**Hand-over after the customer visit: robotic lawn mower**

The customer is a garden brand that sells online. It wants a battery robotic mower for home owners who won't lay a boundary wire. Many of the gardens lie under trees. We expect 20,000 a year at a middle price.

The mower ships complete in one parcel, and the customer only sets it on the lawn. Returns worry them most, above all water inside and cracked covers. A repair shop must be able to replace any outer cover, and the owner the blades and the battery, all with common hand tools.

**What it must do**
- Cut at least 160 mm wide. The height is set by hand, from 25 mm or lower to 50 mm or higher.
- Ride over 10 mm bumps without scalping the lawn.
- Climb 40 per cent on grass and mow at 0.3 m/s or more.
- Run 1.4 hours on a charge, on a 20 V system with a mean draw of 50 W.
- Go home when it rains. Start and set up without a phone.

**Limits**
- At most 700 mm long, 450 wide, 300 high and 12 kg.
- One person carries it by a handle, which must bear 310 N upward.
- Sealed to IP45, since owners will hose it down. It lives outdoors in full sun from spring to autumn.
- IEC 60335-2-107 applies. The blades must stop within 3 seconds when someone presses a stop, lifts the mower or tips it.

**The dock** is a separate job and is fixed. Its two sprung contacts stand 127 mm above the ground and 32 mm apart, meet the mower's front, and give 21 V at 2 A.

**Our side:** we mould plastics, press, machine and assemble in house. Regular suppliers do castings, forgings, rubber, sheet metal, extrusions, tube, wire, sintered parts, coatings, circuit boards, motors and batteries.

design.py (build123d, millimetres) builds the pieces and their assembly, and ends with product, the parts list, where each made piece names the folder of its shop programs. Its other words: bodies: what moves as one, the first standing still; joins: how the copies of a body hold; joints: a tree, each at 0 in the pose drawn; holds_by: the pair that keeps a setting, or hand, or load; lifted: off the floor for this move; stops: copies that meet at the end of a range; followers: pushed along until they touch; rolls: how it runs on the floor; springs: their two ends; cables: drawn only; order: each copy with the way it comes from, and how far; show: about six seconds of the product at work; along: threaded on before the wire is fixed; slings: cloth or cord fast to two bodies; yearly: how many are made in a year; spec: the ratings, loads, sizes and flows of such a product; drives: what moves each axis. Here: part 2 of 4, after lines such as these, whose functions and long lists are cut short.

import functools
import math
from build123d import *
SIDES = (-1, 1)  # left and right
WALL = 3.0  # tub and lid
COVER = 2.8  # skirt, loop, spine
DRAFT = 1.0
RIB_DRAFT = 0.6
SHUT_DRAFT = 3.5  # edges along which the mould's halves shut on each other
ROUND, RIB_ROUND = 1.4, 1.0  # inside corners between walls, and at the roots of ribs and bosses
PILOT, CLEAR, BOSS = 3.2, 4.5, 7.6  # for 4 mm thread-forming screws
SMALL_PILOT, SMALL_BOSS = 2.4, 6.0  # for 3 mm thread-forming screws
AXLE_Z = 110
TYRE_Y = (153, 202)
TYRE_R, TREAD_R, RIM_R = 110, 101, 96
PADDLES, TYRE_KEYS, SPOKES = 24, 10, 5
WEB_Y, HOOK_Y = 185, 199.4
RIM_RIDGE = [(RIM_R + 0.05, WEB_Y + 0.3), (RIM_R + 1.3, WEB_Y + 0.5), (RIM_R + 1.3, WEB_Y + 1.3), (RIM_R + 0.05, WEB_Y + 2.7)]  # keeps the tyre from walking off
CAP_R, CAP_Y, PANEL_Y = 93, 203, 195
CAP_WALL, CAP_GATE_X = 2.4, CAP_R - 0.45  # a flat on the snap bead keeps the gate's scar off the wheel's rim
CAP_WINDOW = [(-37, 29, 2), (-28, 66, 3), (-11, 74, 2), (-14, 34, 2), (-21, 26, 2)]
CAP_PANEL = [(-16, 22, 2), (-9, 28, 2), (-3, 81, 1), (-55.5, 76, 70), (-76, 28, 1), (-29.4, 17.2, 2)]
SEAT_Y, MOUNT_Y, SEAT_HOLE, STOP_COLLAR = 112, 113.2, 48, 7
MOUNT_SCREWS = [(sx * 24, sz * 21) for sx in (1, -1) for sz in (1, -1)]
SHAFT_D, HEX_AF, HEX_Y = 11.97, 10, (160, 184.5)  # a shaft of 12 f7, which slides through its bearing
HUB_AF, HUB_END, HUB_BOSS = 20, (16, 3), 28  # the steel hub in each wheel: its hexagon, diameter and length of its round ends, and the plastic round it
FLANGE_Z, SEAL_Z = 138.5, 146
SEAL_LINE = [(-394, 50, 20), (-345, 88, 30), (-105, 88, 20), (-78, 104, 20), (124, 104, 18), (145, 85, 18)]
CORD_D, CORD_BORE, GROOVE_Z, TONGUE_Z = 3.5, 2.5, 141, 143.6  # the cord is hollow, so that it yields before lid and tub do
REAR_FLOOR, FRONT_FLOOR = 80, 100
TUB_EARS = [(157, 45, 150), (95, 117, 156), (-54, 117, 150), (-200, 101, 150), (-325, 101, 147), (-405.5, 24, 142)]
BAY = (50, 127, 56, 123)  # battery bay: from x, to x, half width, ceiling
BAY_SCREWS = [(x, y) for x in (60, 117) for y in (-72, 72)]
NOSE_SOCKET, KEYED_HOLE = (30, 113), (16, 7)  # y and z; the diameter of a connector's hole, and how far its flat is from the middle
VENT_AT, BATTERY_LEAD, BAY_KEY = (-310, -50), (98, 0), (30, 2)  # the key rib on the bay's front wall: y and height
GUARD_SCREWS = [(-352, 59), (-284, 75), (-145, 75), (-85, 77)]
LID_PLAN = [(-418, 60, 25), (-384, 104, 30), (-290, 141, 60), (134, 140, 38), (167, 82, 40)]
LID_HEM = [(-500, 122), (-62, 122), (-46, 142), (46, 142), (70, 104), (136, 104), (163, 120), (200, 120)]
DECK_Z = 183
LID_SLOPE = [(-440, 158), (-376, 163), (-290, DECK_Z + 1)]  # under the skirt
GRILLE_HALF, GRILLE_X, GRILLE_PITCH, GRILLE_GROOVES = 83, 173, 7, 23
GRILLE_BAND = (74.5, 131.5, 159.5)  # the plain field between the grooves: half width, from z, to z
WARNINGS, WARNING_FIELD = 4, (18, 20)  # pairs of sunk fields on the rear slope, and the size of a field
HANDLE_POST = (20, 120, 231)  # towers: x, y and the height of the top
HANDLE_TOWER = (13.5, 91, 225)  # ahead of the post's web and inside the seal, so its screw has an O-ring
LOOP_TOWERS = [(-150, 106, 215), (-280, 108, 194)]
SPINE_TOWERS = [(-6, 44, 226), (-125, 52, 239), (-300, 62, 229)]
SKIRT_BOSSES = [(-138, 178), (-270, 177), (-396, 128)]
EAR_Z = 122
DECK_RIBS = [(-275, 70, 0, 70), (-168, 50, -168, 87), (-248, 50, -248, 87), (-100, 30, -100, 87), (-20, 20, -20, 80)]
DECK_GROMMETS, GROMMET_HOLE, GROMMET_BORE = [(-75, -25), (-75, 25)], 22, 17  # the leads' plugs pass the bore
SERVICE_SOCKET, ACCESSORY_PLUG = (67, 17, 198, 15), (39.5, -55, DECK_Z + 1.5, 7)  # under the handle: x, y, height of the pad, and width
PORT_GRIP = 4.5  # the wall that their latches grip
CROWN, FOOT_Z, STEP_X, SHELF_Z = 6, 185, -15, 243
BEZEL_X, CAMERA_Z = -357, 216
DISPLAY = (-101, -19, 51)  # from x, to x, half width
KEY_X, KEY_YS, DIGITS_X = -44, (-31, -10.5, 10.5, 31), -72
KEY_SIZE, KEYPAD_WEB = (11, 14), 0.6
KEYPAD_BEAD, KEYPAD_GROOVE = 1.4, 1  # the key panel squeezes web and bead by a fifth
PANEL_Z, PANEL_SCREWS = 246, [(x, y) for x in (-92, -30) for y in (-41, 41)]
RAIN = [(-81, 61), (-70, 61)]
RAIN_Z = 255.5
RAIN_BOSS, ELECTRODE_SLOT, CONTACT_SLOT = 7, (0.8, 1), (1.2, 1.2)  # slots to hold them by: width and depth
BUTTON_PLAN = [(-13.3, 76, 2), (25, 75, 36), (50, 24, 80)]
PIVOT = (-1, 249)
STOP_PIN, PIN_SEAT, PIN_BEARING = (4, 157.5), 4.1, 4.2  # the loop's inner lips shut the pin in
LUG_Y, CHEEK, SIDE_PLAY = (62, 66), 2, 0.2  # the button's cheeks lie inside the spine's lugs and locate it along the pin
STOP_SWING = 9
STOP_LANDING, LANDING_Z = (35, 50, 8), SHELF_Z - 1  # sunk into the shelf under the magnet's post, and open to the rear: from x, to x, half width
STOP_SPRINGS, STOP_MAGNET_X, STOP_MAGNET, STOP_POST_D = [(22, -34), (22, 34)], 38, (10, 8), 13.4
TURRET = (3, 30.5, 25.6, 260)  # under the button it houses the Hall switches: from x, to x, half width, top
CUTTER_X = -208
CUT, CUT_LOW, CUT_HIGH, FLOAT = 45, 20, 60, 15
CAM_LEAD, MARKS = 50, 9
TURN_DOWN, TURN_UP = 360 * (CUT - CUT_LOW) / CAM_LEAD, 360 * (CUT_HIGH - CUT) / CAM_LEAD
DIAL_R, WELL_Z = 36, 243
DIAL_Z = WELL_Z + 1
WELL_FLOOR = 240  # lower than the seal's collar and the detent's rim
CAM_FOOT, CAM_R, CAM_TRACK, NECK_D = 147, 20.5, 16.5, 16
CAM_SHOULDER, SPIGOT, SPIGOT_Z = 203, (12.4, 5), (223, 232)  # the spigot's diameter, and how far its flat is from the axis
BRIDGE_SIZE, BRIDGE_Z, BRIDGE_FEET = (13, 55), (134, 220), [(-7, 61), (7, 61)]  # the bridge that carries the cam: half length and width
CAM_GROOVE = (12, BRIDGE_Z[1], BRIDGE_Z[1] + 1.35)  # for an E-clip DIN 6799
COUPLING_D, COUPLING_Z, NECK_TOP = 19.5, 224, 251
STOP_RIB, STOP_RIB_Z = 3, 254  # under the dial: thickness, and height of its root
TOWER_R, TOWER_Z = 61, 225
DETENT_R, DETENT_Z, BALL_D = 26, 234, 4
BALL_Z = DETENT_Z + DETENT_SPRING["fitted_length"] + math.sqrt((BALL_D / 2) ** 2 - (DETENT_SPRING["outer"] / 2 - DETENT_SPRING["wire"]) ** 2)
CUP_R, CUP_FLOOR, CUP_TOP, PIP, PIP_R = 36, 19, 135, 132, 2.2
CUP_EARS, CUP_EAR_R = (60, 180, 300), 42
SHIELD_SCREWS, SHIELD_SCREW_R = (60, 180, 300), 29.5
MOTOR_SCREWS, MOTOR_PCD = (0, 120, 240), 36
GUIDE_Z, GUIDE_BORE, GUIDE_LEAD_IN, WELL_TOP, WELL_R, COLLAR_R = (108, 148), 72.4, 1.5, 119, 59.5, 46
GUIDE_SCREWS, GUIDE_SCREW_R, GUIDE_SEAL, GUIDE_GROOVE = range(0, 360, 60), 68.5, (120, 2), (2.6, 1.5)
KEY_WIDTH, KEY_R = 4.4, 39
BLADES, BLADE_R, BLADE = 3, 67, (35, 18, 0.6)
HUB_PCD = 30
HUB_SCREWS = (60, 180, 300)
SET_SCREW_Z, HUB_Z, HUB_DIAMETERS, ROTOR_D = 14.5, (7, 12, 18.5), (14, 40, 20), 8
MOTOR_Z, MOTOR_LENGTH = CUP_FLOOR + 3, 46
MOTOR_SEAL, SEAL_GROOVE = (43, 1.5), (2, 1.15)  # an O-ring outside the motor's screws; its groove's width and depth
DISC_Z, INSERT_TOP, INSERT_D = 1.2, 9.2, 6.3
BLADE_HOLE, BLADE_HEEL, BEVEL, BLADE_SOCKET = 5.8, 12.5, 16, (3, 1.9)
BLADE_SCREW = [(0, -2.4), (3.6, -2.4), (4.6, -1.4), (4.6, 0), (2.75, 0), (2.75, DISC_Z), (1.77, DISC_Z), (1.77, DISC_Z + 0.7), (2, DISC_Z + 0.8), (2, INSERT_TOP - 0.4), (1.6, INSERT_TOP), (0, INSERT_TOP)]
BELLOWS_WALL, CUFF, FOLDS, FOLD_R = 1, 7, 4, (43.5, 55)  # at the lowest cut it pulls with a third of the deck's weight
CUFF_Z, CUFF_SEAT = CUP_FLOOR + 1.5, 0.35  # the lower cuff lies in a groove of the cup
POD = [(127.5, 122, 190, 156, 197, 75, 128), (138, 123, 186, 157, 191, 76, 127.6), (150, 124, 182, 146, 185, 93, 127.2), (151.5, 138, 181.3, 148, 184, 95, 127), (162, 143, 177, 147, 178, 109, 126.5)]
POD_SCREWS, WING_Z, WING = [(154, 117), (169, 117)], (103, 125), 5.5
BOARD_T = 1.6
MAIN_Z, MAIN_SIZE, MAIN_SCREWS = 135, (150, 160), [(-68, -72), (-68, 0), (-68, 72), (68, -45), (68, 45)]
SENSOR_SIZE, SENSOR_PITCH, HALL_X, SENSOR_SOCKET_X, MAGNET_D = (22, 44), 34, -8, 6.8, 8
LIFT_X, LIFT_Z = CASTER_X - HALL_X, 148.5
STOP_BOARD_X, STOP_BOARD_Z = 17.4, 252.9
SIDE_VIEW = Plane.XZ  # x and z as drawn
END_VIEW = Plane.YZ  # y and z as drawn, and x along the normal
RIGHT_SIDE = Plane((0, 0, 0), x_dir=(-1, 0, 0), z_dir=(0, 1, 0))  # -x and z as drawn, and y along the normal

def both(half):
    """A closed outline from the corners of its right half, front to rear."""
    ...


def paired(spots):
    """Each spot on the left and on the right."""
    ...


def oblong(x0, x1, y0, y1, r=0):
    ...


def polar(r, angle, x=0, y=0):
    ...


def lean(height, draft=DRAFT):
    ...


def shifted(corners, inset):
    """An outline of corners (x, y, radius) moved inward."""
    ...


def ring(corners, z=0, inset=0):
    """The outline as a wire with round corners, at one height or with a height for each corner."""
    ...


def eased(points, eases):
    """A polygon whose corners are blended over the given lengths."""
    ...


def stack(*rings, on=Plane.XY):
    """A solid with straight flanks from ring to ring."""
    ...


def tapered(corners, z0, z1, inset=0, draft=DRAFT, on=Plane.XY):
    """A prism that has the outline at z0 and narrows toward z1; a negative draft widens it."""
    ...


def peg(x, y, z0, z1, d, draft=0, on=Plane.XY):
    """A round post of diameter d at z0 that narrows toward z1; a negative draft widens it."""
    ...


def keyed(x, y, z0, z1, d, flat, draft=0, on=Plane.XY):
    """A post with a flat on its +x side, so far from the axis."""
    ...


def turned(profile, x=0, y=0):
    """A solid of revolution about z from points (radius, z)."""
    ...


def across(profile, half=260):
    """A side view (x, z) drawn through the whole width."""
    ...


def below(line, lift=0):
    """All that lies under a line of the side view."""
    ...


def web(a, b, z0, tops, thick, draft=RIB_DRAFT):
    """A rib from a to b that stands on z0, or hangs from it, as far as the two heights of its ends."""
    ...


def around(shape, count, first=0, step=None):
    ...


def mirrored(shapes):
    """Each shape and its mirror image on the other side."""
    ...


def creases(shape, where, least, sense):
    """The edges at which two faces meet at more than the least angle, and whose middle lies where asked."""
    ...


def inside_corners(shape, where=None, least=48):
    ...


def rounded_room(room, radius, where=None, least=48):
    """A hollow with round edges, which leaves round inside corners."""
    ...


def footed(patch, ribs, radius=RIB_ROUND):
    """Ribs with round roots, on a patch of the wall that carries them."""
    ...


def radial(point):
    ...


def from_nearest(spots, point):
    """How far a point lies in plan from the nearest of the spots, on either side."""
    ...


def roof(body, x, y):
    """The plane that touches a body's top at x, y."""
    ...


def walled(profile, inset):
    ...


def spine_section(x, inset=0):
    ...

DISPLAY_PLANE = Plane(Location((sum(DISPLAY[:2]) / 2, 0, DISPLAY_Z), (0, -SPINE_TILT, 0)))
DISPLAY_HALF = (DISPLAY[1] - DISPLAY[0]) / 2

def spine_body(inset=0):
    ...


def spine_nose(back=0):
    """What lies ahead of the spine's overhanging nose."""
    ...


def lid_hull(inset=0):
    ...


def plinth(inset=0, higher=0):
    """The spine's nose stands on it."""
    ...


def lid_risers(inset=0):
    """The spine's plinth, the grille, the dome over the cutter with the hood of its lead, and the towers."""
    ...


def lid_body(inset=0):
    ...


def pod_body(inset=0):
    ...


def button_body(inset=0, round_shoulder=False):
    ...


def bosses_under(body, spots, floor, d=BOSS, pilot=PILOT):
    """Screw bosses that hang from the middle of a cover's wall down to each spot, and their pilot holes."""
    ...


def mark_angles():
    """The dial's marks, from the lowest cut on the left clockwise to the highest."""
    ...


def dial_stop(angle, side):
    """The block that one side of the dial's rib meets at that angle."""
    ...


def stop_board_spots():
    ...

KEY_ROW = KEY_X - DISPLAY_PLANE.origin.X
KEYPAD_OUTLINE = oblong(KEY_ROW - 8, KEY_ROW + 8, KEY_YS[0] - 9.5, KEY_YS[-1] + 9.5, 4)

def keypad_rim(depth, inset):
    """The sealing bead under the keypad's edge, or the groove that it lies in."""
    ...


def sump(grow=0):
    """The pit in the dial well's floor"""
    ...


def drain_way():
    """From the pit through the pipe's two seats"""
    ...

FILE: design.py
def make_spine():
    inside = spine_body(COVER / 2)
    bosses, pilots = map(mirrored, bosses_under(inside, SPINE_TOWERS, 0.9))
    posts, small_pilots = bosses_under(inside, [(x, y, PANEL_Z) for x, y in PANEL_SCREWS], 0.1, SMALL_BOSS, SMALL_PILOT)
    posts += [peg(x, y, STOP_BOARD_Z + BOARD_T, TURRET[3] + 2.5, SMALL_BOSS) for x, y in stop_board_spots()]
    small_pilots += [peg(x, y, STOP_BOARD_Z, TURRET[3] + 1.4, SMALL_PILOT + 0.1, RIB_DRAFT) for x, y in stop_board_spots()]
    wall_y = spine_section(BEZEL_X)[0][-1][0]
    bezel_stop = tapered(oblong(BEZEL_X + 6.6, BEZEL_X + 8, wall_y - 7, wall_y - 1), FOOT_Z + 3, 240, draft=-0.55) & inside
    with BuildPart() as spine:
        add(spine_body())
        add(spine_body(COVER), mode=Mode.SUBTRACT)
        add([spine_nose(), below([(-500, FOOT_Z), (100, FOOT_Z)])], mode=Mode.SUBTRACT)
        # Round corners on the dial well's floor, on the stop button's shelf, and inside
        fillet(inside_corners(spine.part, lambda p: abs(p.Y) < DISPLAY[2] + 1.3 and (p.Z < SHELF_Z + 1 or p.Z < TURRET[3] - 1 and spine_body(COVER - 0.1).is_inside(p))), ROUND)
        fillet(inside_corners(spine.part, lambda p: abs(DISPLAY_PLANE.to_local_coords(p).Z) < 0.01 and DISPLAY[0] < p.X < DISPLAY[1] and abs(p.Y) < DISPLAY[2], 40), RIB_ROUND)
        add(bosses)
        fillet(inside_corners(spine.part, lambda p: from_nearest(SPINE_TOWERS, p) < BOSS / 2 + 1 or abs(p.X - STEP_X) < COVER and abs(p.Y) > 47 and p.Z < SHELF_Z + 1), RIB_ROUND)
        add([*posts, *mirrored([bezel_stop])])
        add([*pilots, *small_pilots], mode=Mode.SUBTRACT)
        # Dial well: collar with the O-ring's seat, pocket of the detent, end stops, pit and drain, engraved marks
        add([peg(CUTTER_X, 0, WELL_Z - 7, WELL_FLOOR - 1, NECK_D + 6, -2), peg(CUTTER_X, 0, WELL_Z, WELL_FLOOR - 1, NECK_D + 7, -DRAFT), peg(CUTTER_X + DETENT_R, 0, DETENT_Z - 2, WELL_FLOOR - 1, 8.4, -DRAFT),
             peg(CUTTER_X + DETENT_R, 0, WELL_Z + 0.6, WELL_FLOOR - 1, 7.6, -DRAFT), dial_stop(TURN_DOWN, 1), dial_stop(-TURN_UP, -1), sump(2)])
        fillet(inside_corners(spine.part, lambda p: from_nearest([(CUTTER_X, 0)], p) < NECK_D / 2 + 4), RIB_ROUND)
        add([peg(CUTTER_X, 0, WELL_Z - 8, WELL_Z + 1, NECK_D + 0.2), peg(CUTTER_X, 0, WELL_Z - 2.8, WELL_Z + 1, NECK_D + 2.8), peg(CUTTER_X + DETENT_R, 0, DETENT_Z, WELL_Z + 1, BALL_D + 0.3),
             sump(), drain_way()], mode=Mode.SUBTRACT)
        tick = Solid.make_loft([Wire.make_polygon([(r, -1, z + 1), (r, 0, z - 0.9), (r, 1, z + 1)]) for r, z in ((DIAL_R + 1.6, 249.9), (DIAL_R + 7.6, 257.6))], ruled=True)
        add([tick.rotate(Axis.Z, a).translate((CUTTER_X, 0, 0)) for a in mark_angles()], mode=Mode.SUBTRACT)
        # Openings for the display and the keys, bosses of the rain electrodes and the ridge between them
        add([tapered(oblong(DIGITS_X - 11, DIGITS_X + 11, -27, 27, 1), 248, 262), *(peg(KEY_X, y, 250, 262, 9.2) for y in KEY_YS)], mode=Mode.SUBTRACT)
        add(DISPLAY_PLANE.location * keypad_rim(KEYPAD_GROOVE, -0.1), mode=Mode.SUBTRACT)
        # Pocket under the scar of the key panel's gate
        add(tapered(oblong(DISPLAY_HALF - 8, DISPLAY_HALF - 4, -6, 6, 1), 0.1, -0.7, draft=10, on=DISPLAY_PLANE), mode=Mode.SUBTRACT)
        ridge = sum(x for x, _ in RAIN) / 2
        add([*(peg(x, y, RAIN_Z - RAIN_BOSS, RAIN_Z - 1, 6.4, -DRAFT) for x, y in RAIN), web((ridge, RAIN[0][1] - 5.4), (ridge, RAIN[0][1] + 5.4), RAIN_Z - 0.5, (RAIN_Z + 4, RAIN_Z + 3), 2, 4)])
        add([peg(x, y, RAIN_Z - RAIN_BOSS, RAIN_Z + 1, 3.2) for x, y in RAIN], mode=Mode.SUBTRACT)
        # Shelf of the stop button: the landing of its post, lugs for its pin and pips for its springs
        x0, x1, half = STOP_LANDING
        add(tapered(oblong(x0, x1, -half, half, 2), LANDING_Z, SHELF_Z + 1, draft=-30), mode=Mode.SUBTRACT)
        add([*mirrored([tapered(oblong(PIVOT[0] - 4.5, PIVOT[0] + 4.5, *LUG_Y, 1), SHELF_Z - 1, PIVOT[1] + 4.5)]), *(peg(x, y, SHELF_Z - 1, SHELF_Z + 3, 4.4, 3) for x, y in STOP_SPRINGS)])
        add(peg(*PIVOT, -70, 70, PIN_SEAT, on=SIDE_VIEW), mode=Mode.SUBTRACT)
    return spine.part


def key_outline(y):
    return oblong(KEY_ROW - KEY_SIZE[0] / 2, KEY_ROW + KEY_SIZE[0] / 2, y - KEY_SIZE[1] / 2, y + KEY_SIZE[1] / 2, 3)


def make_key_panel():
    with BuildPart() as panel:
        with BuildSketch():
            RectangleRounded(2 * DISPLAY_HALF - 9, 2 * DISPLAY[2] - 8, 9)
        extrude(amount=1.5, taper=5)
        add([tapered(key_outline(y), 0, 2, -0.3) for y in KEY_YS], mode=Mode.SUBTRACT)
        # Recess for the keypad's web
        add(tapered(KEYPAD_OUTLINE, 0, KEYPAD_WEB, -0.2), mode=Mode.SUBTRACT)
        window = DIGITS_X - DISPLAY_PLANE.origin.X
        add(tapered(oblong(window - 15, window + 15, -38, 38, 11), 1.2, 2, draft=-25), mode=Mode.SUBTRACT)
    return panel.part


def make_keypad():
    with BuildPart() as keypad:
        add([tapered(KEYPAD_OUTLINE, 0, KEYPAD_WEB), keypad_rim(KEYPAD_BEAD, 0.4)])
        add([tapered(key_outline(y), 0, 1.9, draft=3) for y in KEY_YS])
        # Each key is hollow over its switch
        add([peg(KEY_ROW, y, -1, 0.9, 10, 10) for y in KEY_YS], mode=Mode.SUBTRACT)
    return keypad.part


def stop_post_z():
    """The stop button's post meets its landing at the end of its swing."""
    a = math.radians(STOP_SWING)
    return PIVOT[1] + (LANDING_Z - PIVOT[1] + (STOP_MAGNET_X + STOP_POST_D / 2 - PIVOT[0]) * math.sin(a)) / math.cos(a)


def make_stop_button():
    inside, (d, length) = button_body(1.2), STOP_MAGNET
    y = LUG_Y[0] - SIDE_PLAY - CHEEK / 2
    cheek = web((BUTTON_PLAN[0][0] + 1.5, y), (PIVOT[0] + 6, y), 268, (SHELF_Z + 1.7, SHELF_Z + 1.7), CHEEK) & inside
    with BuildPart() as button:
        add(button_body())
        add(rounded_room(button_body(2.4, round_shoulder=True), 1.2, lambda p: p.Z > SHELF_Z + 20 or p.Z > SHELF_Z and abs(p.Y) < 50 and p.X < 0, 40), mode=Mode.SUBTRACT)
        # Cheeks, post with the magnet's pocket, and spring seats
        add([*mirrored([cheek]), peg(STOP_MAGNET_X, 0, stop_post_z(), 280, STOP_POST_D, -RIB_DRAFT) & inside, *(peg(x, y, 259, 280, 11.4, -DRAFT) & inside for x, y in STOP_SPRINGS)])
        fillet(inside_corners(button.part, lambda p: from_nearest(STOP_SPRINGS, p) < 7), RIB_ROUND)
        add([peg(STOP_MAGNET_X, 0, 240, stop_post_z() + length, d + 0.1), peg(STOP_MAGNET_X, 0, 240, 267, d - 1.2, RIB_DRAFT), *(peg(x, y, 258, 265, 8.4, DRAFT) for x, y in STOP_SPRINGS)], mode=Mode.SUBTRACT)
        add(peg(*PIVOT, -80, 80, PIN_BEARING, on=SIDE_VIEW), mode=Mode.SUBTRACT)
    return button.part


def pod_clearance(grow=0):
    return tapered(both(LID_PLAN), 70, 135, -2.3 - grow, 1.15)


def ahead_of_pod(grow=0):
    """All that lies ahead of the wing's drafted rear face."""
    face = lambda z: POD[0][0] + grow + (WING_Z[0] - z) * lean(1, RIB_DRAFT)
    return across([(60, 30), (face(30), 30), (face(180), 180), (60, 180)])


@functools.cache
def make_right_pod():
    inside = pod_body(1.3)
    grooves = [Solid.make_loft([Wire.make_polygon([(x + 1.5, y - 2, z + up), (x - 1.4, y - 1.1, z + down), (x - 1.4, y + 1.1, z + down), (x + 1.5, y + 2, z + up)])
                                for x, z, up, down in ((162, 121, 1, 0), (162, 109, -0.6, 0.4), (151.5, 94.8, -1, 0.7), (143, 82.5, -1, 0.7))], ruled=True) for y in (155, 162.5, 170)]
    with BuildPart() as pod:
        add(pod_body())
        add([pod_body(2.6), pod_clearance()], mode=Mode.SUBTRACT)
        add(grooves, mode=Mode.SUBTRACT)
        add([peg(y, z, POD[0][0] - 1, 165, BOSS, -RIB_DRAFT, END_VIEW) & inside for y, z in POD_SCREWS])
        add([ahead_of_pod(), *(peg(y, z, POD[0][0] - 2, 156, PILOT + 0.15, RIB_DRAFT, END_VIEW) for y, z in POD_SCREWS)], mode=Mode.SUBTRACT)
    return pod.part


def make_left_pod():
    with BuildPart() as pod:
        add(make_right_pod())
        mirror(about=Plane.XZ, mode=Mode.REPLACE)
    return pod.part


def grille_cuts():
    """The grooves over the rear housing's knee, and their ends under its plain band; the outer two run down beside the band."""
    cuts = []
    for k in range(GRILLE_GROOVES):
        y = (k - (GRILLE_GROOVES - 1) / 2) * GRILLE_PITCH
        def section(x, z, dx, dz, wide):
            return Wire.make_polygon([(x + dx, y - wide - 1.3, z + dz), (x - 2.1 * dx, y - wide, z - 2.1 * dz), (x - 2.1 * dx, y + wide, z - 2.1 * dz), (x + dx, y + wide + 1.3, z + dz)])
        end = section(GRILLE_X + 1.4, 131, 1, 0, 0.6) if abs(y) > GRILLE_BAND[0] else section(GRILLE_X + 0.3, 161, 1, 0, 0.9)
        cuts.append(Solid.make_loft([section(144, 188.2, 0.53, 0.85, 1.2), section(GRILLE_X, 170, 1, 0.55, 1.15), end], ruled=True))
        cuts.append(Solid.make_loft([section(GRILLE_X + 1.2, 129.5, 1, 0, 0.8), section(GRILLE_X - 0.6, 118, 1, 0, 1.1)], ruled=True))
    return cuts


def grille_field(reach=2):
    """The band's sunk field."""
    half, z0, z1 = GRILLE_BAND
    return tapered(oblong(0.5 - half, half - 0.5, z0, z1, 4), GRILLE_X - 0.2, GRILLE_X + reach, draft=-DRAFT, on=END_VIEW)


def warning_fields():
    """They take the warning signs."""
    slope, (wide, high) = roof(lid_body(), 122, 0), WARNING_FIELD
    on = Plane(slope.origin, x_dir=Vector(0, 1, 0).cross(slope.z_dir), z_dir=slope.z_dir)
    middles = [(k - (WARNINGS - 1) / 2) * (2 * wide + 2.4) + side * wide / 2 for k in range(WARNINGS) for side in SIDES]
    return [stack(*(ring(oblong(-high / 2 - out, high / 2 + out, y - wide / 2 + 0.6, y + wide / 2 - 0.6), z, inset) for z, out, inset in ((-0.6, 0, 0.3), (0.4, 0.6, -0.2))), on=on) for y in middles]


def seal_tongue(inset=0):
    """It reaches down into the tub's groove"""
    line = both(SEAL_LINE)
    return tapered(line, TONGUE_Z + inset, 210, inset - 1, -0.55) - tapered(line, TONGUE_Z + inset, 210, 1 - inset, 0.55)


def lid_room():
    """The hollow under the lid, which leaves the round roots of the seal's tongue, and the ribs under the deck"""
    tongue, sealed, ceiling = seal_tongue(0.05), tapered(both(SEAL_LINE), 100, 220, draft=0), DECK_Z - WALL
    at_root = lambda p: p.Z > TONGUE_Z + 1 and tongue.distance_to(p) < 0.01
    room = rounded_room(lid_hull(WALL) - tongue, RIB_ROUND, lambda p: at_root(p) and (sealed.is_inside(p) or p.X > 70), 30)
    room = rounded_room(room, RIB_ROUND, lambda p: at_root(p) and not sealed.is_inside(p) and p.X < 60, 30)
    room = rounded_room(room, ROUND, lambda p: p.X < -360 and p.Z > TONGUE_Z + 1)
    # A cove fills each shoulder, and the crest is rounded between the tongue's flanks
    shoulders = [edge for edge in creases(room, lambda p: p.X < 0 and p.Y > 105 and p.Z > 160, 38, -1) if edge.length > 50]
    section_at = lambda spot: eased([spot + Vector(0, y, z) for y, z in ((-4, 0.4), (0, -0.3), (3.2, -2.6), (4, 2))], [0, 3, 0, 0])
    room -= mirrored([Solid.make_loft([section_at(edge @ t) for t in (0.02, 0.5, 0.98)]) for edge in shoulders])
    crest = tapered(oblong(75, 120, -97, 97), 190, 210, draft=0)
    room = room - crest + rounded_room(room & crest, ROUND, lambda p: crest.shell().distance_to(p) > 0.01, 38)
    ribs = footed(tapered(oblong(-280, 3, 15, 90), ceiling, ceiling + 1, draft=0), [web((x0, y0), (x1, y1), ceiling + 1, (DECK_Z - 17, DECK_Z - 17), 2) for x0, y0, x1, y1 in DECK_RIBS])
    grille, *risers = lid_risers(WALL)
    drawn_out = Solid.extrude(section(grille, Plane.XZ).face().translate((0, -100, 0)), (0, 200, 0))
    grille &= rounded_room(drawn_out - tongue, RIB_ROUND, lambda p: p.Z > 160 and p.X > 130 and abs(p.Y) < 60, 30)
    return room.cut(*mirrored([ribs])).fuse(grille, *(rounded_room(riser, ROUND, lambda p: p.Z > ceiling - 1) for riser in risers))


def make_lid():
    inside = lid_body(WALL / 2)
    bosses, pilots = map(mirrored, bosses_under(inside, TUB_EARS, 1.4))
    ears = []
    for (x, y), root in zip(SKIRT_BOSSES, ((-138, 138), (-270, 138), (-375, 102))):
        tip, root = Vector(x, y), Vector(*root)
        way = (tip - root).normalized()
        side = Vector(-way.Y, way.X)
        corners = [root - side * 13, tip + way * 5 - side * 8, tip + way * 5 + side * 8, root + side * 13]
        ears.append(tapered([(c.X, c.Y, r) for c, r in zip(corners, (0, 4, 4, 0))], EAR_Z - 1, EAR_Z + WALL))
        ears += [web(root + side * s * 10.5, tip - way * 3 + side * s * 6.8, EAR_Z + 1, (148, EAR_Z + 5), 2.2) for s in SIDES]
    x, y, z = HANDLE_POST
    wing = tapered(oblong(POD[0][0] - WING, POD[0][0], 126, 180), *WING_Z, draft=RIB_DRAFT)
    slope = below(LID_SLOPE[1:]) & plinth(-4, 10)
    plinth_foot = footed(slope, plinth(higher=10) & below(LID_SLOPE[1:], 30), ROUND) & below([(-400, DECK_Z), (0, DECK_Z)])
    room = lid_room()
    with BuildPart() as lid:
        add([lid_body(), plinth_foot])
        fillet(inside_corners(lid.part, lambda p: p.X < 5 and (abs(p.Z - DECK_Z) < 0.01 or p.Z > DECK_Z)), ROUND)
        add(mirrored(ears))
        fillet(inside_corners(lid.part, lambda p: p.X < 0 and p.Z < 150), ROUND / 2)
        add(mirrored([wing, web((x, y - 5), (x, 76), DECK_Z - 1, [HANDLE_TOWER[2] - 0.5] * 2, 3)]))
        fillet(inside_corners(lid.part, lambda p: 0 < p.X < 30 and abs(p.Y) > 70 and DECK_Z - 1 < p.Z < HANDLE_TOWER[2] - 5), RIB_ROUND)
        add([room, below(LID_HEM)], mode=Mode.SUBTRACT)
        # Seal tongue and screw bosses under the deck
        add([seal_tongue() & inside, *bosses])
        fillet(inside_corners(lid.part, lambda p: from_nearest(TUB_EARS, p) < BOSS), RIB_ROUND)
        add([*pilots, *(peg(x, y, z - 4, z + 1, CLEAR) for x, y, z in paired([HANDLE_POST, HANDLE_TOWER, *LOOP_TOWERS, *SPINE_TOWERS]))], mode=Mode.SUBTRACT)
        add([peg(x, y, EAR_Z - 1, EAR_Z + 4, CLEAR) for x, y in paired(SKIRT_BOSSES)], mode=Mode.SUBTRACT)
        add([peg(side * y, z, POD[0][0] - WING - 1, POD[0][0] + 1, CLEAR, on=END_VIEW) for y, z in POD_SCREWS for side in SIDES], mode=Mode.SUBTRACT)
        add([*grille_cuts(), grille_field(), *warning_fields()], mode=Mode.SUBTRACT)
        # Pads and cut-outs of the two connectors under the handle
        for x, y, z, width in (SERVICE_SOCKET, ACCESSORY_PLUG):
            cut_out, tall = oblong(x - 2, x + 2, y - width / 2 + 1, y + width / 2 - 1), z > DECK_Z + PORT_GRIP
            add(tapered(cut_out, z, DECK_Z - 1, -2.6 if tall else -1.4, -DRAFT) - lid_body(WALL))
            add([tapered(cut_out, z - PORT_GRIP - 0.5, z + 1, draft=-DRAFT), *[tapered(cut_out, z - PORT_GRIP, DECK_Z - 1, -0.8, -DRAFT)] * tall], mode=Mode.SUBTRACT)
        # Ways for the dial's coupling and the cables
        add([peg(CUTTER_X, 0, TOWER_Z - 4, TOWER_Z + 1, COUPLING_D + 5.5), *(peg(x, y, DECK_Z - 4, DECK_Z + 1, GROMMET_HOLE) for x, y in DECK_GROMMETS)], mode=Mode.SUBTRACT)
    return lid.part


# ---------------------------------------------------------------- drive wheels, drawn with the axle along z and z measured from the mower's middle


def make_tyre():
    y0, y1 = TYRE_Y
    middle = (y0 + y1) / 2

    def paddle(z0, z1):
        tip = math.sqrt(TYRE_R ** 2 - 0.8 ** 2)
        return stack(ring(oblong(-3, 3, z0, z1), TREAD_R - 1), ring(oblong(-1.3, 1.3, z0 + 0.4, z1 - 0.4), TYRE_R - 2.5), ring(oblong(-0.8, 0.8, z0 + 1.5, z1 - 1.5), tip), on=Plane.YZ)

    with BuildPart() as tyre:
        with BuildSketch(Plane.XZ):
            Polygon((RIM_R - 0.3, y0), (TREAD_R, y0), (TREAD_R, y1), (RIM_R - 0.3, y1), *((r - 0.35, y) for r, y in reversed(RIM_RIDGE)), align=None)
        revolve(axis=Axis.Z)
        add(around(paddle(middle - 0.5, y1 - 0.2), PADDLES) + around(paddle(y0 + 0.2, middle + 0.5), PADDLES, 180 / PADDLES))
        # Grooves for the rim's keys
        add(around(Solid.make_box(3, 4.4, 40, Plane((RIM_R - 1.2, -2.2, y0))), TYRE_KEYS), mode=Mode.SUBTRACT)
    return tyre.part


def hook_windows():
    """Above the web, their three free sides lean as a shut-off must."""
    def level(z):
        steep, gentle = lean(HOOK_Y - max(z, WEB_Y), SHUT_DRAFT) + lean(WEB_Y - min(z, WEB_Y), RIB_DRAFT), lean(HOOK_Y - z, RIB_DRAFT)
        return ring(oblong(CAP_R - 1.5 - steep, CAP_R + 0.45 + gentle, -5.2 - steep, 5.2 + steep), z)

    return around(stack(*map(level, (HOOK_Y, WEB_Y, TYRE_Y[0] - 1))), TYRE_KEYS, 180 / TYRE_KEYS)


def hexagon(across_flats):
    return [(*polar(across_flats / math.sqrt(3), 60 * k), 0) for k in range(6)]


def hub_outside():
    d, length = HUB_END
    return peg(0, 0, HEX_Y[0], WEB_Y + 3, d) + tapered([(x, y, 1) for x, y, _ in hexagon(HUB_AF)], HEX_Y[0] + length, WEB_Y + 3 - length, draft=0)


def make_wheel_hub():
    """The wheel is moulded round it. It takes the shaft's hexagon over its whole length, and the axle screw clamps only steel"""
    with BuildPart() as hub:
        add(hub_outside())
        add([tapered(hexagon(HEX_AF + 0.1), HEX_Y[1], HEX_Y[0], draft=0), peg(0, 0, HEX_Y[0], HEX_Y[0] + 0.8, 12.4, 45), peg(0, 0, HEX_Y[1], WEB_Y + 4, 6.4)], mode=Mode.SUBTRACT)
    return hub.part


def make_wheel_body():
    y0, y1 = TYRE_Y
    with BuildPart() as wheel:
        with BuildSketch(Plane.XZ):
            Polygon((0, HEX_Y[0]), (HUB_BOSS / 2 - 0.3, HEX_Y[0]), (HUB_BOSS / 2, WEB_Y), (RIM_R - 3.4, WEB_Y), (RIM_R - 2.8, y0), (RIM_R - 0.3, y0), *RIM_RIDGE, (RIM_R - 0.1, y1),
                    (CAP_R + 0.4, y1), (CAP_R + 0.2, WEB_Y + 3), (0, WEB_Y + 3), align=None)
        revolve(axis=Axis.Z)
        add([*around(web((HUB_BOSS / 2 - 1, 0), (RIM_R - 2, 0), WEB_Y + 1, (HEX_Y[0] + 2, y0 + 8), 2.6), TYRE_KEYS), peg(0, 0, WEB_Y + 1, WEB_Y - 16, 102, RIB_DRAFT) - peg(0, 0, WEB_Y + 1, WEB_Y - 16, 97, -RIB_DRAFT)])
        fillet(inside_corners(wheel.part, lambda p: radial(p) < RIM_R - 1), ROUND)
        # Hooks for the cap, each over a window
        add(around(stack(ring(oblong(CAP_R - 0.35, CAP_R + 1, -5, 5), HOOK_Y), ring(oblong(CAP_R + 0.3, CAP_R + 1, -4.8, 4.8), y1 - 0.2)), TYRE_KEYS, 180 / TYRE_KEYS))
        add(hook_windows(), mode=Mode.SUBTRACT)
        add(around(tapered(oblong(RIM_R - 2, RIM_R + 1.7, -2, 2), WEB_Y + 1.5, y0 + 1, draft=RIB_DRAFT), TYRE_KEYS))
        add(hub_outside(), mode=Mode.SUBTRACT)
    return wheel.part


def cap_body(inset=0):
    """The left cap as seen from outside: a rim, a five-pointed star, and a sunk panel between each two spokes."""
    dish = turned([(0, 187 - inset), (CAP_R - 0.7 - 0.75 * inset, 187 - inset), (CAP_R - 0.5 - inset, CAP_Y - 1.5 - inset), (86, CAP_Y + 0.6 - inset), (84.5, CAP_Y - 0.8 - inset), (30, CAP_Y + 1 - inset), (0, CAP_Y + 1.6 - inset)])
    floor = [(x, y, max(r, ROUND)) for x, y, r in shifted(CAP_PANEL, 3.4 - 0.75 * inset)]
    panel = stack(ring(floor, PANEL_Y - inset), ring(CAP_PANEL, CAP_Y + 2 - inset, -0.8 - 0.75 * inset))
    if not inset:
        panel = rounded_room(panel, RIB_ROUND, lambda p: p.Z < PANEL_Y + 1)
    window = stack(ring(CAP_WINDOW, WEB_Y + 1 - inset, 4 - 0.85 * inset), ring(CAP_WINDOW, PANEL_Y + 1 - inset, -0.4 - 0.85 * inset))
    return dish.cut(*around(panel, SPOKES)).cut(*around(window, SPOKES))


@functools.cache
def make_left_cap():
    foot = WEB_Y + 3
    with BuildPart() as cap:
        add(cap_body())
        add([rounded_room(cap_body(CAP_WALL), CAP_WALL / 2, lambda p: p.Z > foot), peg(0, 0, 180, foot, 200)], mode=Mode.SUBTRACT)
        # The foot clears the round corner of the rim; the bead snaps behind the rim's hooks
        add(turned([(CAP_R - 1.4, foot), (CAP_R, foot), (CAP_R, foot + 1.4)]), mode=Mode.SUBTRACT)
        add(turned([(CAP_R - 1.5, 196), (CAP_R - 0.7, 196), (CAP_R + 0.15, 197.8), (CAP_R + 0.15, HOOK_Y), (CAP_R - 1.5, HOOK_Y)]))
        add([tapered(oblong(side * CAP_GATE_X, side * RIM_R, -15, 15), 196, HOOK_Y, draft=0) for side in SIDES], mode=Mode.SUBTRACT)
    return cap.part


def make_right_cap():
    with BuildPart() as cap:
        add(make_left_cap())
        mirror(about=Plane.YZ, mode=Mode.REPLACE)
    return cap.part


# ---------------------------------------------------------------- height dial and cam, drawn about their axis


def dial_disc(inset=0):
    return turned([(0, DIAL_Z - inset), (DIAL_R - inset, DIAL_Z - inset), (DIAL_R - 0.2 - inset, 250.5 - inset / 2), (DIAL_R - 3 - inset / 2, 253 - inset), (0, 254 - inset)])


def dial_grip(inset=0):
    return stack(ring(oblong(-12, 12, -32, 32, 9), 251 - inset, inset), ring(oblong(-7.5, 7.5, -29, 29, 6), 257 - inset / 2, inset), ring(oblong(-6, 6, -23, 23, 5), 263.5 - inset / 2, inset),
                 ring(oblong(-4, 4, -16, 16, 3), 265.5 - inset, inset / 2))


def dial_body(inset=0):
    return dial_disc(inset) + dial_grip(inset)


def dial_ribs(inset=0):
    """Hub, detent ring and stop rib"""
    hub = peg(0, 0, WELL_Z, 270, NECK_D + 4.6 - 2 * inset, -DRAFT) - peg(0, 0, WELL_Z, 270, NECK_D - 2.6 + 2 * inset, DRAFT)
    track = peg(0, 0, DIAL_Z, 270, 2 * (DETENT_R + 1.5 - inset), -DRAFT) - peg(0, 0, DIAL_Z, 270, 2 * (DETENT_R - 1.5 + inset), DRAFT)
    return [hub, track, web((9.5, 0), (DETENT_R - 1, 0), STOP_RIB_Z, (DIAL_Z + 0.1, DIAL_Z + 0.1), STOP_RIB - 2 * inset)]


def make_height_dial():
    inside = dial_body(1.1) + peg(0, 0, WELL_Z - 1, DIAL_Z + 1, 40)
    apex = BALL_Z + BALL_D / 2 * math.sqrt(2)
    notch = Solid.make_loft([Wire.make_polygon([(r, -2, apex - 2), (r, 0, apex), (r, 2, apex - 2)]) for r in (DETENT_R - 3, DETENT_R + 3)], ruled=True)
    room = rounded_room(dial_disc(2.2) - dial_ribs(0.05), RIB_ROUND, lambda p: p.Z > DIAL_Z + 0.5 and radial(p) > NECK_D / 2, 30)
    with BuildPart() as dial:
        add(dial_body())
        add(room, mode=Mode.SUBTRACT)
        add(dial_grip(2.2), mode=Mode.SUBTRACT)
        # Hub with one flat, boss, stop rib and detent ring with a notch for each mark
        add([shape & inside for shape in (*dial_ribs(), peg(0, 0, NECK_TOP, 270, 7, -DRAFT))])
        add([neck_top(WELL_Z - 1, 0.1), peg(0, 0, NECK_TOP, 263, PILOT + 0.1, RIB_DRAFT), *around(notch, MARKS, -TURN_DOWN, (TURN_DOWN + TURN_UP) / (MARKS - 1))], mode=Mode.SUBTRACT)
        # The engraved pointer
        add(Solid.make_loft([Wire.make_polygon([(-1, y, z + 1), (0, y, z - 0.7), (1, y, z + 1)]) for y, z in ((8, 265.5), (16, 265.5), (22.5, 263.6))], ruled=True), mode=Mode.SUBTRACT)
    return dial.part


def neck_top(z0, play=0):
    """The top of the coupling's neck; with its one flat the dial goes on only the right way round."""
    return keyed(0, 0, NECK_TOP, z0, NECK_D - 0.8 + 2 * play, 6.4 + play, -DRAFT)


def make_dial_coupling():
    """It stays in the spine with the dial; its funnel finds the cam's spigot as the housing is closed."""
    (d, flat), shoulder = SPIGOT, WELL_Z - 7.2
    with BuildPart() as coupling:
        add([peg(0, 0, COUPLING_Z, shoulder, COUPLING_D, DRAFT), peg(0, 0, WELL_Z - 0.2, shoulder, NECK_D - 0.3, -RIB_DRAFT), neck_top(WELL_Z - 0.4)])
        add([keyed(0, 0, COUPLING_Z, SPIGOT_Z[1] + 1.5, d + 0.4, flat + 0.2, RIB_DRAFT), keyed(0, 0, COUPLING_Z, COUPLING_Z + 2, d + 4, flat + 2, 45),
             peg(0, 0, NECK_TOP - 3, SPIGOT_Z[1], 8.6, -DRAFT), peg(0, 0, NECK_TOP - 4, NECK_TOP, CLEAR)], mode=Mode.SUBTRACT)
    return coupling.part


def ramp_z(angle):
    """The height of the cam's ramp at an angle; the finger of the cup cover stands at 180 degrees."""
    slope = math.atan(CAM_LEAD / (2 * math.pi * CAM_TRACK))
    return CUT + PIP + PIP_R - PIP_R / math.cos(slope) + (angle - 180) * CAM_LEAD / 360


def cam_body(inset=0):
    margin = 14 - 3 * inset
    first, last = 180 - TURN_DOWN - margin, 180 + TURN_UP + margin
    steps = 20
    sections = []
    for k in range(steps + 1):
        a = first + (last - first) * k / steps
        top, foot = ramp_z(a) - 1.1 * inset, CAM_FOOT - 1 - inset
        toe = polar(lean(top - foot) * (k / steps) ** 4, a + 90)
        sections.append(Wire.make_polygon([(*polar(7, a, *toe), foot), (*polar(CAM_R + 0.6 - inset, a, *toe), foot), (*polar(CAM_R + 0.6 - inset - lean(top - foot), a), top), (*polar(7, a), top)]))
    shaft = peg(0, 0, CAM_FOOT - 2 - inset, CAM_SHOULDER - inset, 24 - 2 * inset, DRAFT)
    return shaft + Solid.make_loft(sections)


def cam_core(wall=0):
    """The pin that hollows the cam's neck."""
    return peg(0, 0, CAM_GROOVE[1] - 2.5 + wall, CAM_SHOULDER - 5, 10.8 + 2 * wall, -RIB_DRAFT) + peg(0, 0, SPIGOT_Z[1] - 2.4 + wall, CAM_SHOULDER, 6 + 2 * wall, -RIB_DRAFT)

def make_height_cam():
    (d, flat), (z0, z1), (groove, g0, g1) = SPIGOT, SPIGOT_Z, CAM_GROOVE
    end = 180 - TURN_DOWN - 11.5
    with BuildPart() as cam:
        add(cam_body())
        # Neck with the clip's groove, spigot with its lead-in, and the lip that keeps the finger on the ramp until the dial is coupled
        add([turned([(0, CAM_SHOULDER - 1), (NECK_D / 2, CAM_SHOULDER - 1), (NECK_D / 2, g0), (groove / 2, g0), (groove / 2, g1), (NECK_D / 2, g1), (NECK_D / 2, z0 - 0.5), (NECK_D / 2 - 0.5, z0), (0, z0)]),
             keyed(0, 0, z0, z1 - 1, d, flat, RIB_DRAFT), keyed(0, 0, z1 - 1, z1, d - 2 * lean(z1 - 1 - z0, RIB_DRAFT), flat - lean(z1 - 1 - z0, RIB_DRAFT), 40),
             web(polar(11, end), polar(CAM_R, end), ramp_z(end) - 1, [ramp_z(end) + 4] * 2, 1.4)])
        add([cam_body(2.4), peg(0, 0, CAM_FOOT - 5, CAM_FOOT, 60), cam_core()], mode=Mode.SUBTRACT)
        fillet(inside_corners(cam.part, lambda p: p.Z < CAM_SHOULDER - 1 and cam_body(2.3).is_inside(p)), RIB_ROUND)
        fillet(inside_corners(cam.part, lambda p: CAM_FOOT + 10 < p.Z < CAM_GROOVE[1] - 1), ROUND / 2)
    return cam.part


def bridge_body(inset=0):
    (half, wide), (z0, z1) = BRIDGE_SIZE, BRIDGE_Z
    return tapered(oblong(-half, half, -wide, wide, 3), z1 - inset, z0 - inset, inset, -DRAFT)


def bridge_window(grow=0):
    """The cup and its cover move up and down in it."""
    top, half = BRIDGE_Z[1] - 2 * WALL + grow, BRIDGE_SIZE[1] - 7.5 + grow
    return tapered(oblong(-60, 60, -half, half), top, BRIDGE_Z[0] - 1, draft=-3)


def make_cam_bridge():
    (half, wide), (z0, z1) = BRIDGE_SIZE, BRIDGE_Z
    with BuildPart() as bridge:
        add([bridge_body(), *mirrored([tapered(oblong(-half, half, wide - 1, BRIDGE_FEET[0][1] + 5, 4), z0, z0 + WALL)])])
        add([bridge_body(WALL), bridge_window()], mode=Mode.SUBTRACT)
        # The cam's bearing, and holes in the feet
        add(peg(0, 0, CAM_SHOULDER + 0.3, z1 - 1, NECK_D + 5, -RIB_DRAFT))
        add([peg(0, 0, z1, CAM_SHOULDER, NECK_D + 0.2, -0.55), peg(0, 0, CAM_SHOULDER + 0.3, CAM_SHOULDER + 1, NECK_D + 1.6, 45), *(peg(x, y, z0, z0 + WALL, CLEAR) for x, y in paired(BRIDGE_FEET))], mode=Mode.SUBTRACT)
    return bridge.part


# ---------------------------------------------------------------- cutter; drawn about its axis with z = 0 under the blades


def cup_hollow(grow=0):
    return peg(0, 0, CUP_TOP, MOTOR_Z - grow, 2 * (CUP_R - 2.1 + grow), 0.55)


def cup_notch():
    """The way out for the motor's lead."""
    return tapered(oblong(28, 50, -4, 4), CUP_TOP - 14, CUP_TOP + 1, draft=-3)


def seal_groove(seal, face, size=SEAL_GROOVE, up=1):
    r, (width, depth) = sum(seal) / 2, size
    return turned([(r - width / 2, face - up * depth), (r + width / 2, face - up * depth), (r + width / 2, face + up), (r - width / 2, face + up)])


def flange_z(y):
    """The underside of the cup's flange, which is drafted to both sides."""
    return CUP_TOP - 3.2 + lean(y, RIB_DRAFT)


def make_motor_cup():
    """Its outside and keys are parallel from end to end, so that it has the same play at every height; its PBT doesn't swell in the damp."""
    r, groove = CUP_EAR_R + 5, CUP_R - CUFF_SEAT
    key = tapered(oblong(-KEY_WIDTH / 2, KEY_WIDTH / 2, CUP_FLOOR + 12, CUP_TOP - 1), CUP_R - 1, KEY_R, on=RIGHT_SIDE)
    under_flange = tapered([(-r - 1, flange_z(r + 1), 0), (0, flange_z(0), 0), (r + 1, flange_z(r + 1), 0), (r + 1, CUP_FLOOR, 0), (-r - 1, CUP_FLOOR, 0)], -r, r, draft=0, on=END_VIEW)
    with BuildPart() as cup:
        add(peg(0, 0, CUP_TOP, CUP_TOP - 4, 2 * r) - under_flange)
        add([turned([(0, CUP_FLOOR), (CUP_R - 0.6, CUP_FLOOR), (CUP_R, CUP_FLOOR + 0.6), (CUP_R, CUFF_Z - 0.3), (groove, CUFF_Z), (groove, CUFF_Z + CUFF), (CUP_R, CUFF_Z + CUFF + 1.5), (CUP_R, CUP_TOP), (0, CUP_TOP)]),
             *mirrored([key])])
        add(cup_hollow(), mode=Mode.SUBTRACT)
        add([peg(*polar(SHIELD_SCREW_R, a), CUP_FLOOR + 1, CUP_FLOOR + 14.5, 7.8, RIB_DRAFT) for a in SHIELD_SCREWS])
        fillet(inside_corners(cup.part, least=60), RIB_ROUND)
        add([*(peg(*polar(SHIELD_SCREW_R, a), CUP_FLOOR, CUP_FLOOR + 12.5, PILOT + 0.1, RIB_DRAFT) for a in SHIELD_SCREWS), *(peg(*polar(CUP_EAR_R, a), CUP_TOP - 4, CUP_TOP, CLEAR) for a in CUP_EARS),
             *(peg(*polar(MOTOR_PCD / 2, a), CUP_FLOOR, CUP_FLOOR + 4, CLEAR) for a in MOTOR_SCREWS), peg(0, 0, CUP_FLOOR, CUP_FLOOR + 4, 18.2)], mode=Mode.SUBTRACT)
        add([cup_notch(), seal_groove(MOTOR_SEAL, MOTOR_Z)], mode=Mode.SUBTRACT)
    return cup.part


def key_slots(grow=0):
    """Their mouths are bevelled, to clear the round roots of the keys."""
    half, reach, bevel = KEY_WIDTH / 2 + 0.15 + grow, KEY_R + 0.4 + grow, GUIDE_BORE / 2 + 0.6 + grow / 2
    slot = [(-half - 2, bevel - 2, 0), (-half, bevel, 0), (-half, reach, 0), (half, reach, 0), (half, bevel, 0), (half + 2, bevel - 2, 0)]
    return tapered(both(slot), GUIDE_Z[0], GUIDE_Z[1] + 1, draft=-0.55)


def guide_openings():
    """The key slots with their lead-in, and a notch for the motor's lead."""
    top = GUIDE_Z[1]
    return [key_slots(), tapered(oblong(-3.7, 3.7, -KEY_R - 1.7, KEY_R + 1.7), top, top - 2, draft=30), tapered(oblong(30, 42, -5, 5), top - 10, top + 1, draft=-3)]


def make_cutter_guide():
    """It closes the tub's well. Cup, bellows and cam are built onto it on the bench, where pincers reach both clamps. Drawn with z from the ground."""
    (z0, z1), top, r = GUIDE_Z, WELL_TOP + WALL, GUIDE_BORE / 2
    rim, pilot, collar = GUIDE_SCREW_R - 4, WELL_R - 0.25, WELL_TOP - 8
    bulge = oblong(-5, 5, -KEY_R - 2.8, KEY_R + 2.8, 2)
    with BuildPart() as guide:
        with BuildSketch(Plane.XZ):
            Polygon((r, z0 + GUIDE_LEAD_IN), (r + 0.6, z0), (r + 2.4, z0), (r + 2.6, WELL_TOP), (COLLAR_R - 2.3, WELL_TOP), (COLLAR_R - 2.1, collar), (COLLAR_R - 0.7, collar), (COLLAR_R - 0.1, collar + 0.7),
                    (COLLAR_R, WELL_TOP), (pilot - 2, WELL_TOP), (pilot - 1.9, WELL_TOP - 2), (pilot - 0.6, WELL_TOP - 2), (pilot, WELL_TOP - 1), (pilot, WELL_TOP), (rim, WELL_TOP), (rim - 0.2, top + 4), (rim - 2.2, top + 4),
                    (rim - 2.4, top), (r + 2.9, top), (r + 2.5, z1), (r + 1, z1), (r, z1 - 1), align=None)
        revolve(axis=Axis.Z)
        add([*around(tapered(oblong(rim - 1, GUIDE_SCREW_R + 5, -5.5, 5.5, 0), WELL_TOP, top), len(GUIDE_SCREWS)),
             *(peg(x, y, BRIDGE_Z[0], WELL_TOP, BOSS, -RIB_DRAFT) for x, y in paired(BRIDGE_FEET)),
             *(web(polar(r + 1.5, a), polar(rim - 1.5, a), top - 1, (z1 - 6, top + 3), 2) for a in range(30, 360, 30) if a % 180 != 90)])
        add([tapered(bulge, top - 1, end, draft=RIB_DRAFT) - peg(0, 0, z0, z1, GUIDE_BORE + 2) for end in (z0, z1)])
        add(guide_openings(), mode=Mode.SUBTRACT)
        # The seal's groove and the screw holes
        add([seal_groove(GUIDE_SEAL, WELL_TOP, GUIDE_GROOVE, -1),
             *(peg(*polar(GUIDE_SCREW_R, a), WELL_TOP, top, CLEAR) for a in GUIDE_SCREWS), *(peg(x, y, BRIDGE_Z[0], top + 1.5, PILOT + 0.1, RIB_DRAFT) for x, y in paired(BRIDGE_FEET))], mode=Mode.SUBTRACT)
    return guide.part


def make_cup_cover():
    top = TOWER_Z - WALL - CUT_HIGH - FLOAT
    with BuildPart() as cover:
        with BuildSketch(Plane.XY.offset(CUP_TOP)):
            Circle(CUP_R + 2)
            with PolarLocations(CUP_EAR_R - 3, len(CUP_EARS), CUP_EARS[0]):
                SlotOverall(16, 11)
            Circle(CAM_R + 2.5, mode=Mode.SUBTRACT)
            with Locations((-CAM_TRACK - 4, 0)):
                SlotOverall(15, 7)
        extrude(amount=3)
        # The finger, its rib and the pip that rides on the cam
        add([web((-CAM_TRACK + 2, 0), (-CUP_EAR_R + 2, 0), CUP_TOP + 2, (CUP_TOP + 6, CUP_TOP + 11), 2.4), *(peg(*polar(CUP_EAR_R, a), top, CUP_TOP + 1, BOSS, -RIB_DRAFT) for a in CUP_EARS)])
        with Locations((-CAM_TRACK, 0, PIP + PIP_R)):
            Sphere(PIP_R)
        add([peg(*polar(CUP_EAR_R, a), CUP_TOP, top - 2, PILOT + 0.1, DRAFT) for a in CUP_EARS], mode=Mode.SUBTRACT)
    return cover.part


def make_blade_shield():
    top = CUP_FLOOR
    with BuildPart() as shield:
        with BuildSketch(Plane.XZ):
            Polygon((24, top - 3), (82, top - 3), (92, 5), (95, 5), (94.9, 6.5), (84, top), (24, top), align=None)
        revolve(axis=Axis.Z)
        fillet(inside_corners(shield.part, least=40), ROUND)
        add([peg(*polar(SHIELD_SCREW_R, a), top - 4, top + 1, 4.2) for a in SHIELD_SCREWS], mode=Mode.SUBTRACT)
    return shield.part


def bellows_line():
    """The bellows' inner face, as it sits at the height of cut."""
    z0, z1, cup = CUT + CUFF_Z, WELL_TOP - 0.5, CUP_R - CUFF_SEAT - 0.1
    a, b = z0 + CUFF, z1 - CUFF - 1.5
    zigzag = [(FOLD_R[k % 2], a + 2 + (b - a - 2) * k / (2 * FOLDS)) for k in range(1, 2 * FOLDS)]
    return [(cup, z0), (cup, a), *zigzag, (COLLAR_R - 0.1, b), (COLLAR_R - 0.1, z1)]


def make_bellows():
    line = bellows_line()
    outside = walled([*line, (0, line[-1][1]), (0, line[0][1])], -BELLOWS_WALL)[:-2]
    outside[0], outside[-1] = (outside[0][0], line[0][1]), (outside[-1][0], line[-1][1])
    with BuildPart() as bellows:
        with BuildSketch(Plane.XZ):
            Polygon(*line, *outside[::-1], align=None)
        revolve(axis=Axis.Z)
    return bellows.part


def ear_clamp(r):
    """Closed round a cuff whose seat has that radius."""
    with BuildPart() as clamp:
        with BuildSketch():
            Circle(r + 1.45)
            with Locations((r + 2.5, 0)):
                Rectangle(3, 7)
            Circle(r + 0.75, mode=Mode.SUBTRACT)
        extrude(amount=5)
    return clamp.part


def make_cutter_motor():
    with BuildPart() as motor:
        add(turned([(4.1, MOTOR_Z - 2), (9, MOTOR_Z - 2), (9, MOTOR_Z), (24, MOTOR_Z), (25, MOTOR_Z + 1), (25, MOTOR_Z + MOTOR_LENGTH - 3), (22, MOTOR_Z + MOTOR_LENGTH), (0, MOTOR_Z + MOTOR_LENGTH),
                    (0, MOTOR_Z + 40), (4.1, MOTOR_Z + 40)]))
        add([peg(*polar(MOTOR_PCD / 2, a), MOTOR_Z, MOTOR_Z + 7, 4) for a in MOTOR_SCREWS], mode=Mode.SUBTRACT)
    return motor.part


def make_cutter_rotor():
    with BuildPart() as rotor:
        add(turned([(0, 4.5), (3.5, 4.5), (3.99, 5), (3.99, MOTOR_Z + 39.9), (0, MOTOR_Z + 39.9)]))
        with Locations((5.5, 0, SET_SCREW_Z)):
            Box(4, 8, 6, mode=Mode.SUBTRACT)
    return rotor.part


def make_disc_hub():
    z0, z1, z2 = HUB_Z
    bore, pilot, flange, boss = (d / 2 for d in (ROTOR_D, *HUB_DIAMETERS))
    with BuildPart() as hub:
        with BuildSketch(Plane.XZ):
            Polygon((bore, z0 - 3), (pilot - 0.5, z0 - 3), (pilot, z0 - 2.5), (pilot, z0), (flange, z0), (flange, z1), (boss, z1), (boss, z2 - 0.5), (boss - 0.5, z2), (bore, z2), align=None)
        revolve(axis=Axis.Z)
        add([*(peg(*polar(HUB_PCD / 2, a), z0, z1, 4) for a in HUB_SCREWS), peg(0, SET_SCREW_Z, 0, 11, 4, on=END_VIEW)], mode=Mode.SUBTRACT)
    return hub.part


def make_blade_disc():
    pad = HUB_Z[0]
    with BuildPart() as disc:
        with BuildSketch(Plane.XZ):
            Polygon((7.1, pad - 3), (26, pad - 3), (33, DISC_Z), (76, DISC_Z), (75.9, DISC_Z + 3), (33.6, DISC_Z + 3), (26.6, pad), (7.1, pad), align=None)
        revolve(axis=Axis.Z)
        add([*around(peg(BLADE_R, 0, INSERT_TOP, DISC_Z + 1, 2 * INSERT_D, -DRAFT), BLADES), *around(web((29, 0), (BLADE_R - 4, 0), DISC_Z + 2, (pad + 1, pad + 1), 2.2), BLADES)])
        # Holes for the inserts, which go in from above and end flush with the underside, the hub's screws and the tool that locks the disc
        add([*around(peg(BLADE_R, 0, 0, INSERT_TOP, INSERT_D - 0.1), BLADES),
             *(peg(*polar(HUB_PCD / 2, a), 0, pad + 1, CLEAR) for a in HUB_SCREWS), *around(peg(52, 0, 0, pad, 8), BLADES, 60)], mode=Mode.SUBTRACT)
    return disc.part


def make_blade():
    length, width, thick = BLADE
    run = thick / math.tan(math.radians(BEVEL))
    with BuildPart() as blade:
        with BuildSketch():
            with Locations((length / 2 - BLADE_HEEL, 0)):
                RectangleRounded(length, width, 1)
            Circle(BLADE_HOLE / 2, mode=Mode.SUBTRACT)
        extrude(amount=thick)
        with BuildSketch(Plane.YZ):
            for side in SIDES:
                Polygon(*[(side * width / 2, 0), (side * width / 2, thick), (side * (width / 2 - run), thick)][::side], align=None)
        extrude(amount=length, both=True, mode=Mode.SUBTRACT)
    return blade.part


def make_blade_screw():
    with BuildPart() as screw:
        with BuildSketch(Plane.XZ):
            Polygon(*BLADE_SCREW, align=None)
        revolve(axis=Axis.Z)
        with BuildSketch(Plane.XY.offset(-2.4)):
            RegularPolygon(BLADE_SOCKET[0] / 2, 6, major_radius=False)
        extrude(amount=BLADE_SOCKET[1], mode=Mode.SUBTRACT)
    return screw.part


# ---------------------------------------------------------------- tub and what it carries but for the rear and the battery cover


@functools.cache
def tub_body(inset=0):
    line, top = both(SEAL_LINE), SEAL_Z + 2 * inset
    slant = lambda z: 2 + inset + (SEAL_Z - z) * lean(1)
    body = stack(ring(line, REAR_FLOOR + inset, slant(REAR_FLOOR) + 2.5 - 0.5 * inset), ring(line, REAR_FLOOR + 2.5 + 0.5 * inset, slant(REAR_FLOOR + 2.5)), ring(line, top, slant(top)))
    x0, x1, half, ceiling = BAY
    return body.cut(across([(-450, 60), (-450, FRONT_FLOOR + inset), (-60 + 0.4 * inset, FRONT_FLOOR + inset), (-30 + 0.4 * inset, 72 + inset), (-30, 60)]),
                    tapered(oblong(x0, x1, -half, half, 5), REAR_FLOOR - 1, ceiling + inset, -inset), peg(CUTTER_X, 0, WELL_TOP, FRONT_FLOOR - 1, 2 * (WELL_R + inset), -DRAFT))


def nose_hole(start, end):
    """The keyed hole in the front wall."""
    return keyed(*NOSE_SOCKET, start, end, *KEYED_HOLE, on=END_VIEW)


def bay_key(grow=0):
    """The rib that lets the pack in only one way round."""
    y, high = BAY_KEY
    return tapered(oblong(BAY[0] - 1, BAY[0] + high + 1 + grow, y - 1.1 - grow, y + 1.1 + grow), BAY[3] + 1, REAR_FLOOR + 1, draft=0 if grow else RIB_DRAFT)


def seat_spots():
    return [(x, AXLE_Z + z) for x, z in MOUNT_SCREWS]


def seat_bore():
    return peg(0, AXLE_Z, 94, SEAT_Y + 1, SEAT_HOLE + 0.2, -RIB_DRAFT, RIGHT_SIDE)


def tub_screw_bosses():
    """Where the battery cover and the guard are screwed to the floor."""
    return [(x, y, REAR_FLOOR) for x, y in BAY_SCREWS] + [(x, y, FRONT_FLOOR) for x, y in paired(GUARD_SCREWS)]


def board_posts():
    """x, y, top and foot of the posts under the main board and the lift sensor."""
    return [(x, y, MAIN_Z, FRONT_FLOOR if x < 0 else BAY[3]) for x, y in MAIN_SCREWS] + [(LIFT_X, side * SENSOR_PITCH / 2, LIFT_Z, FRONT_FLOOR) for side in SIDES]
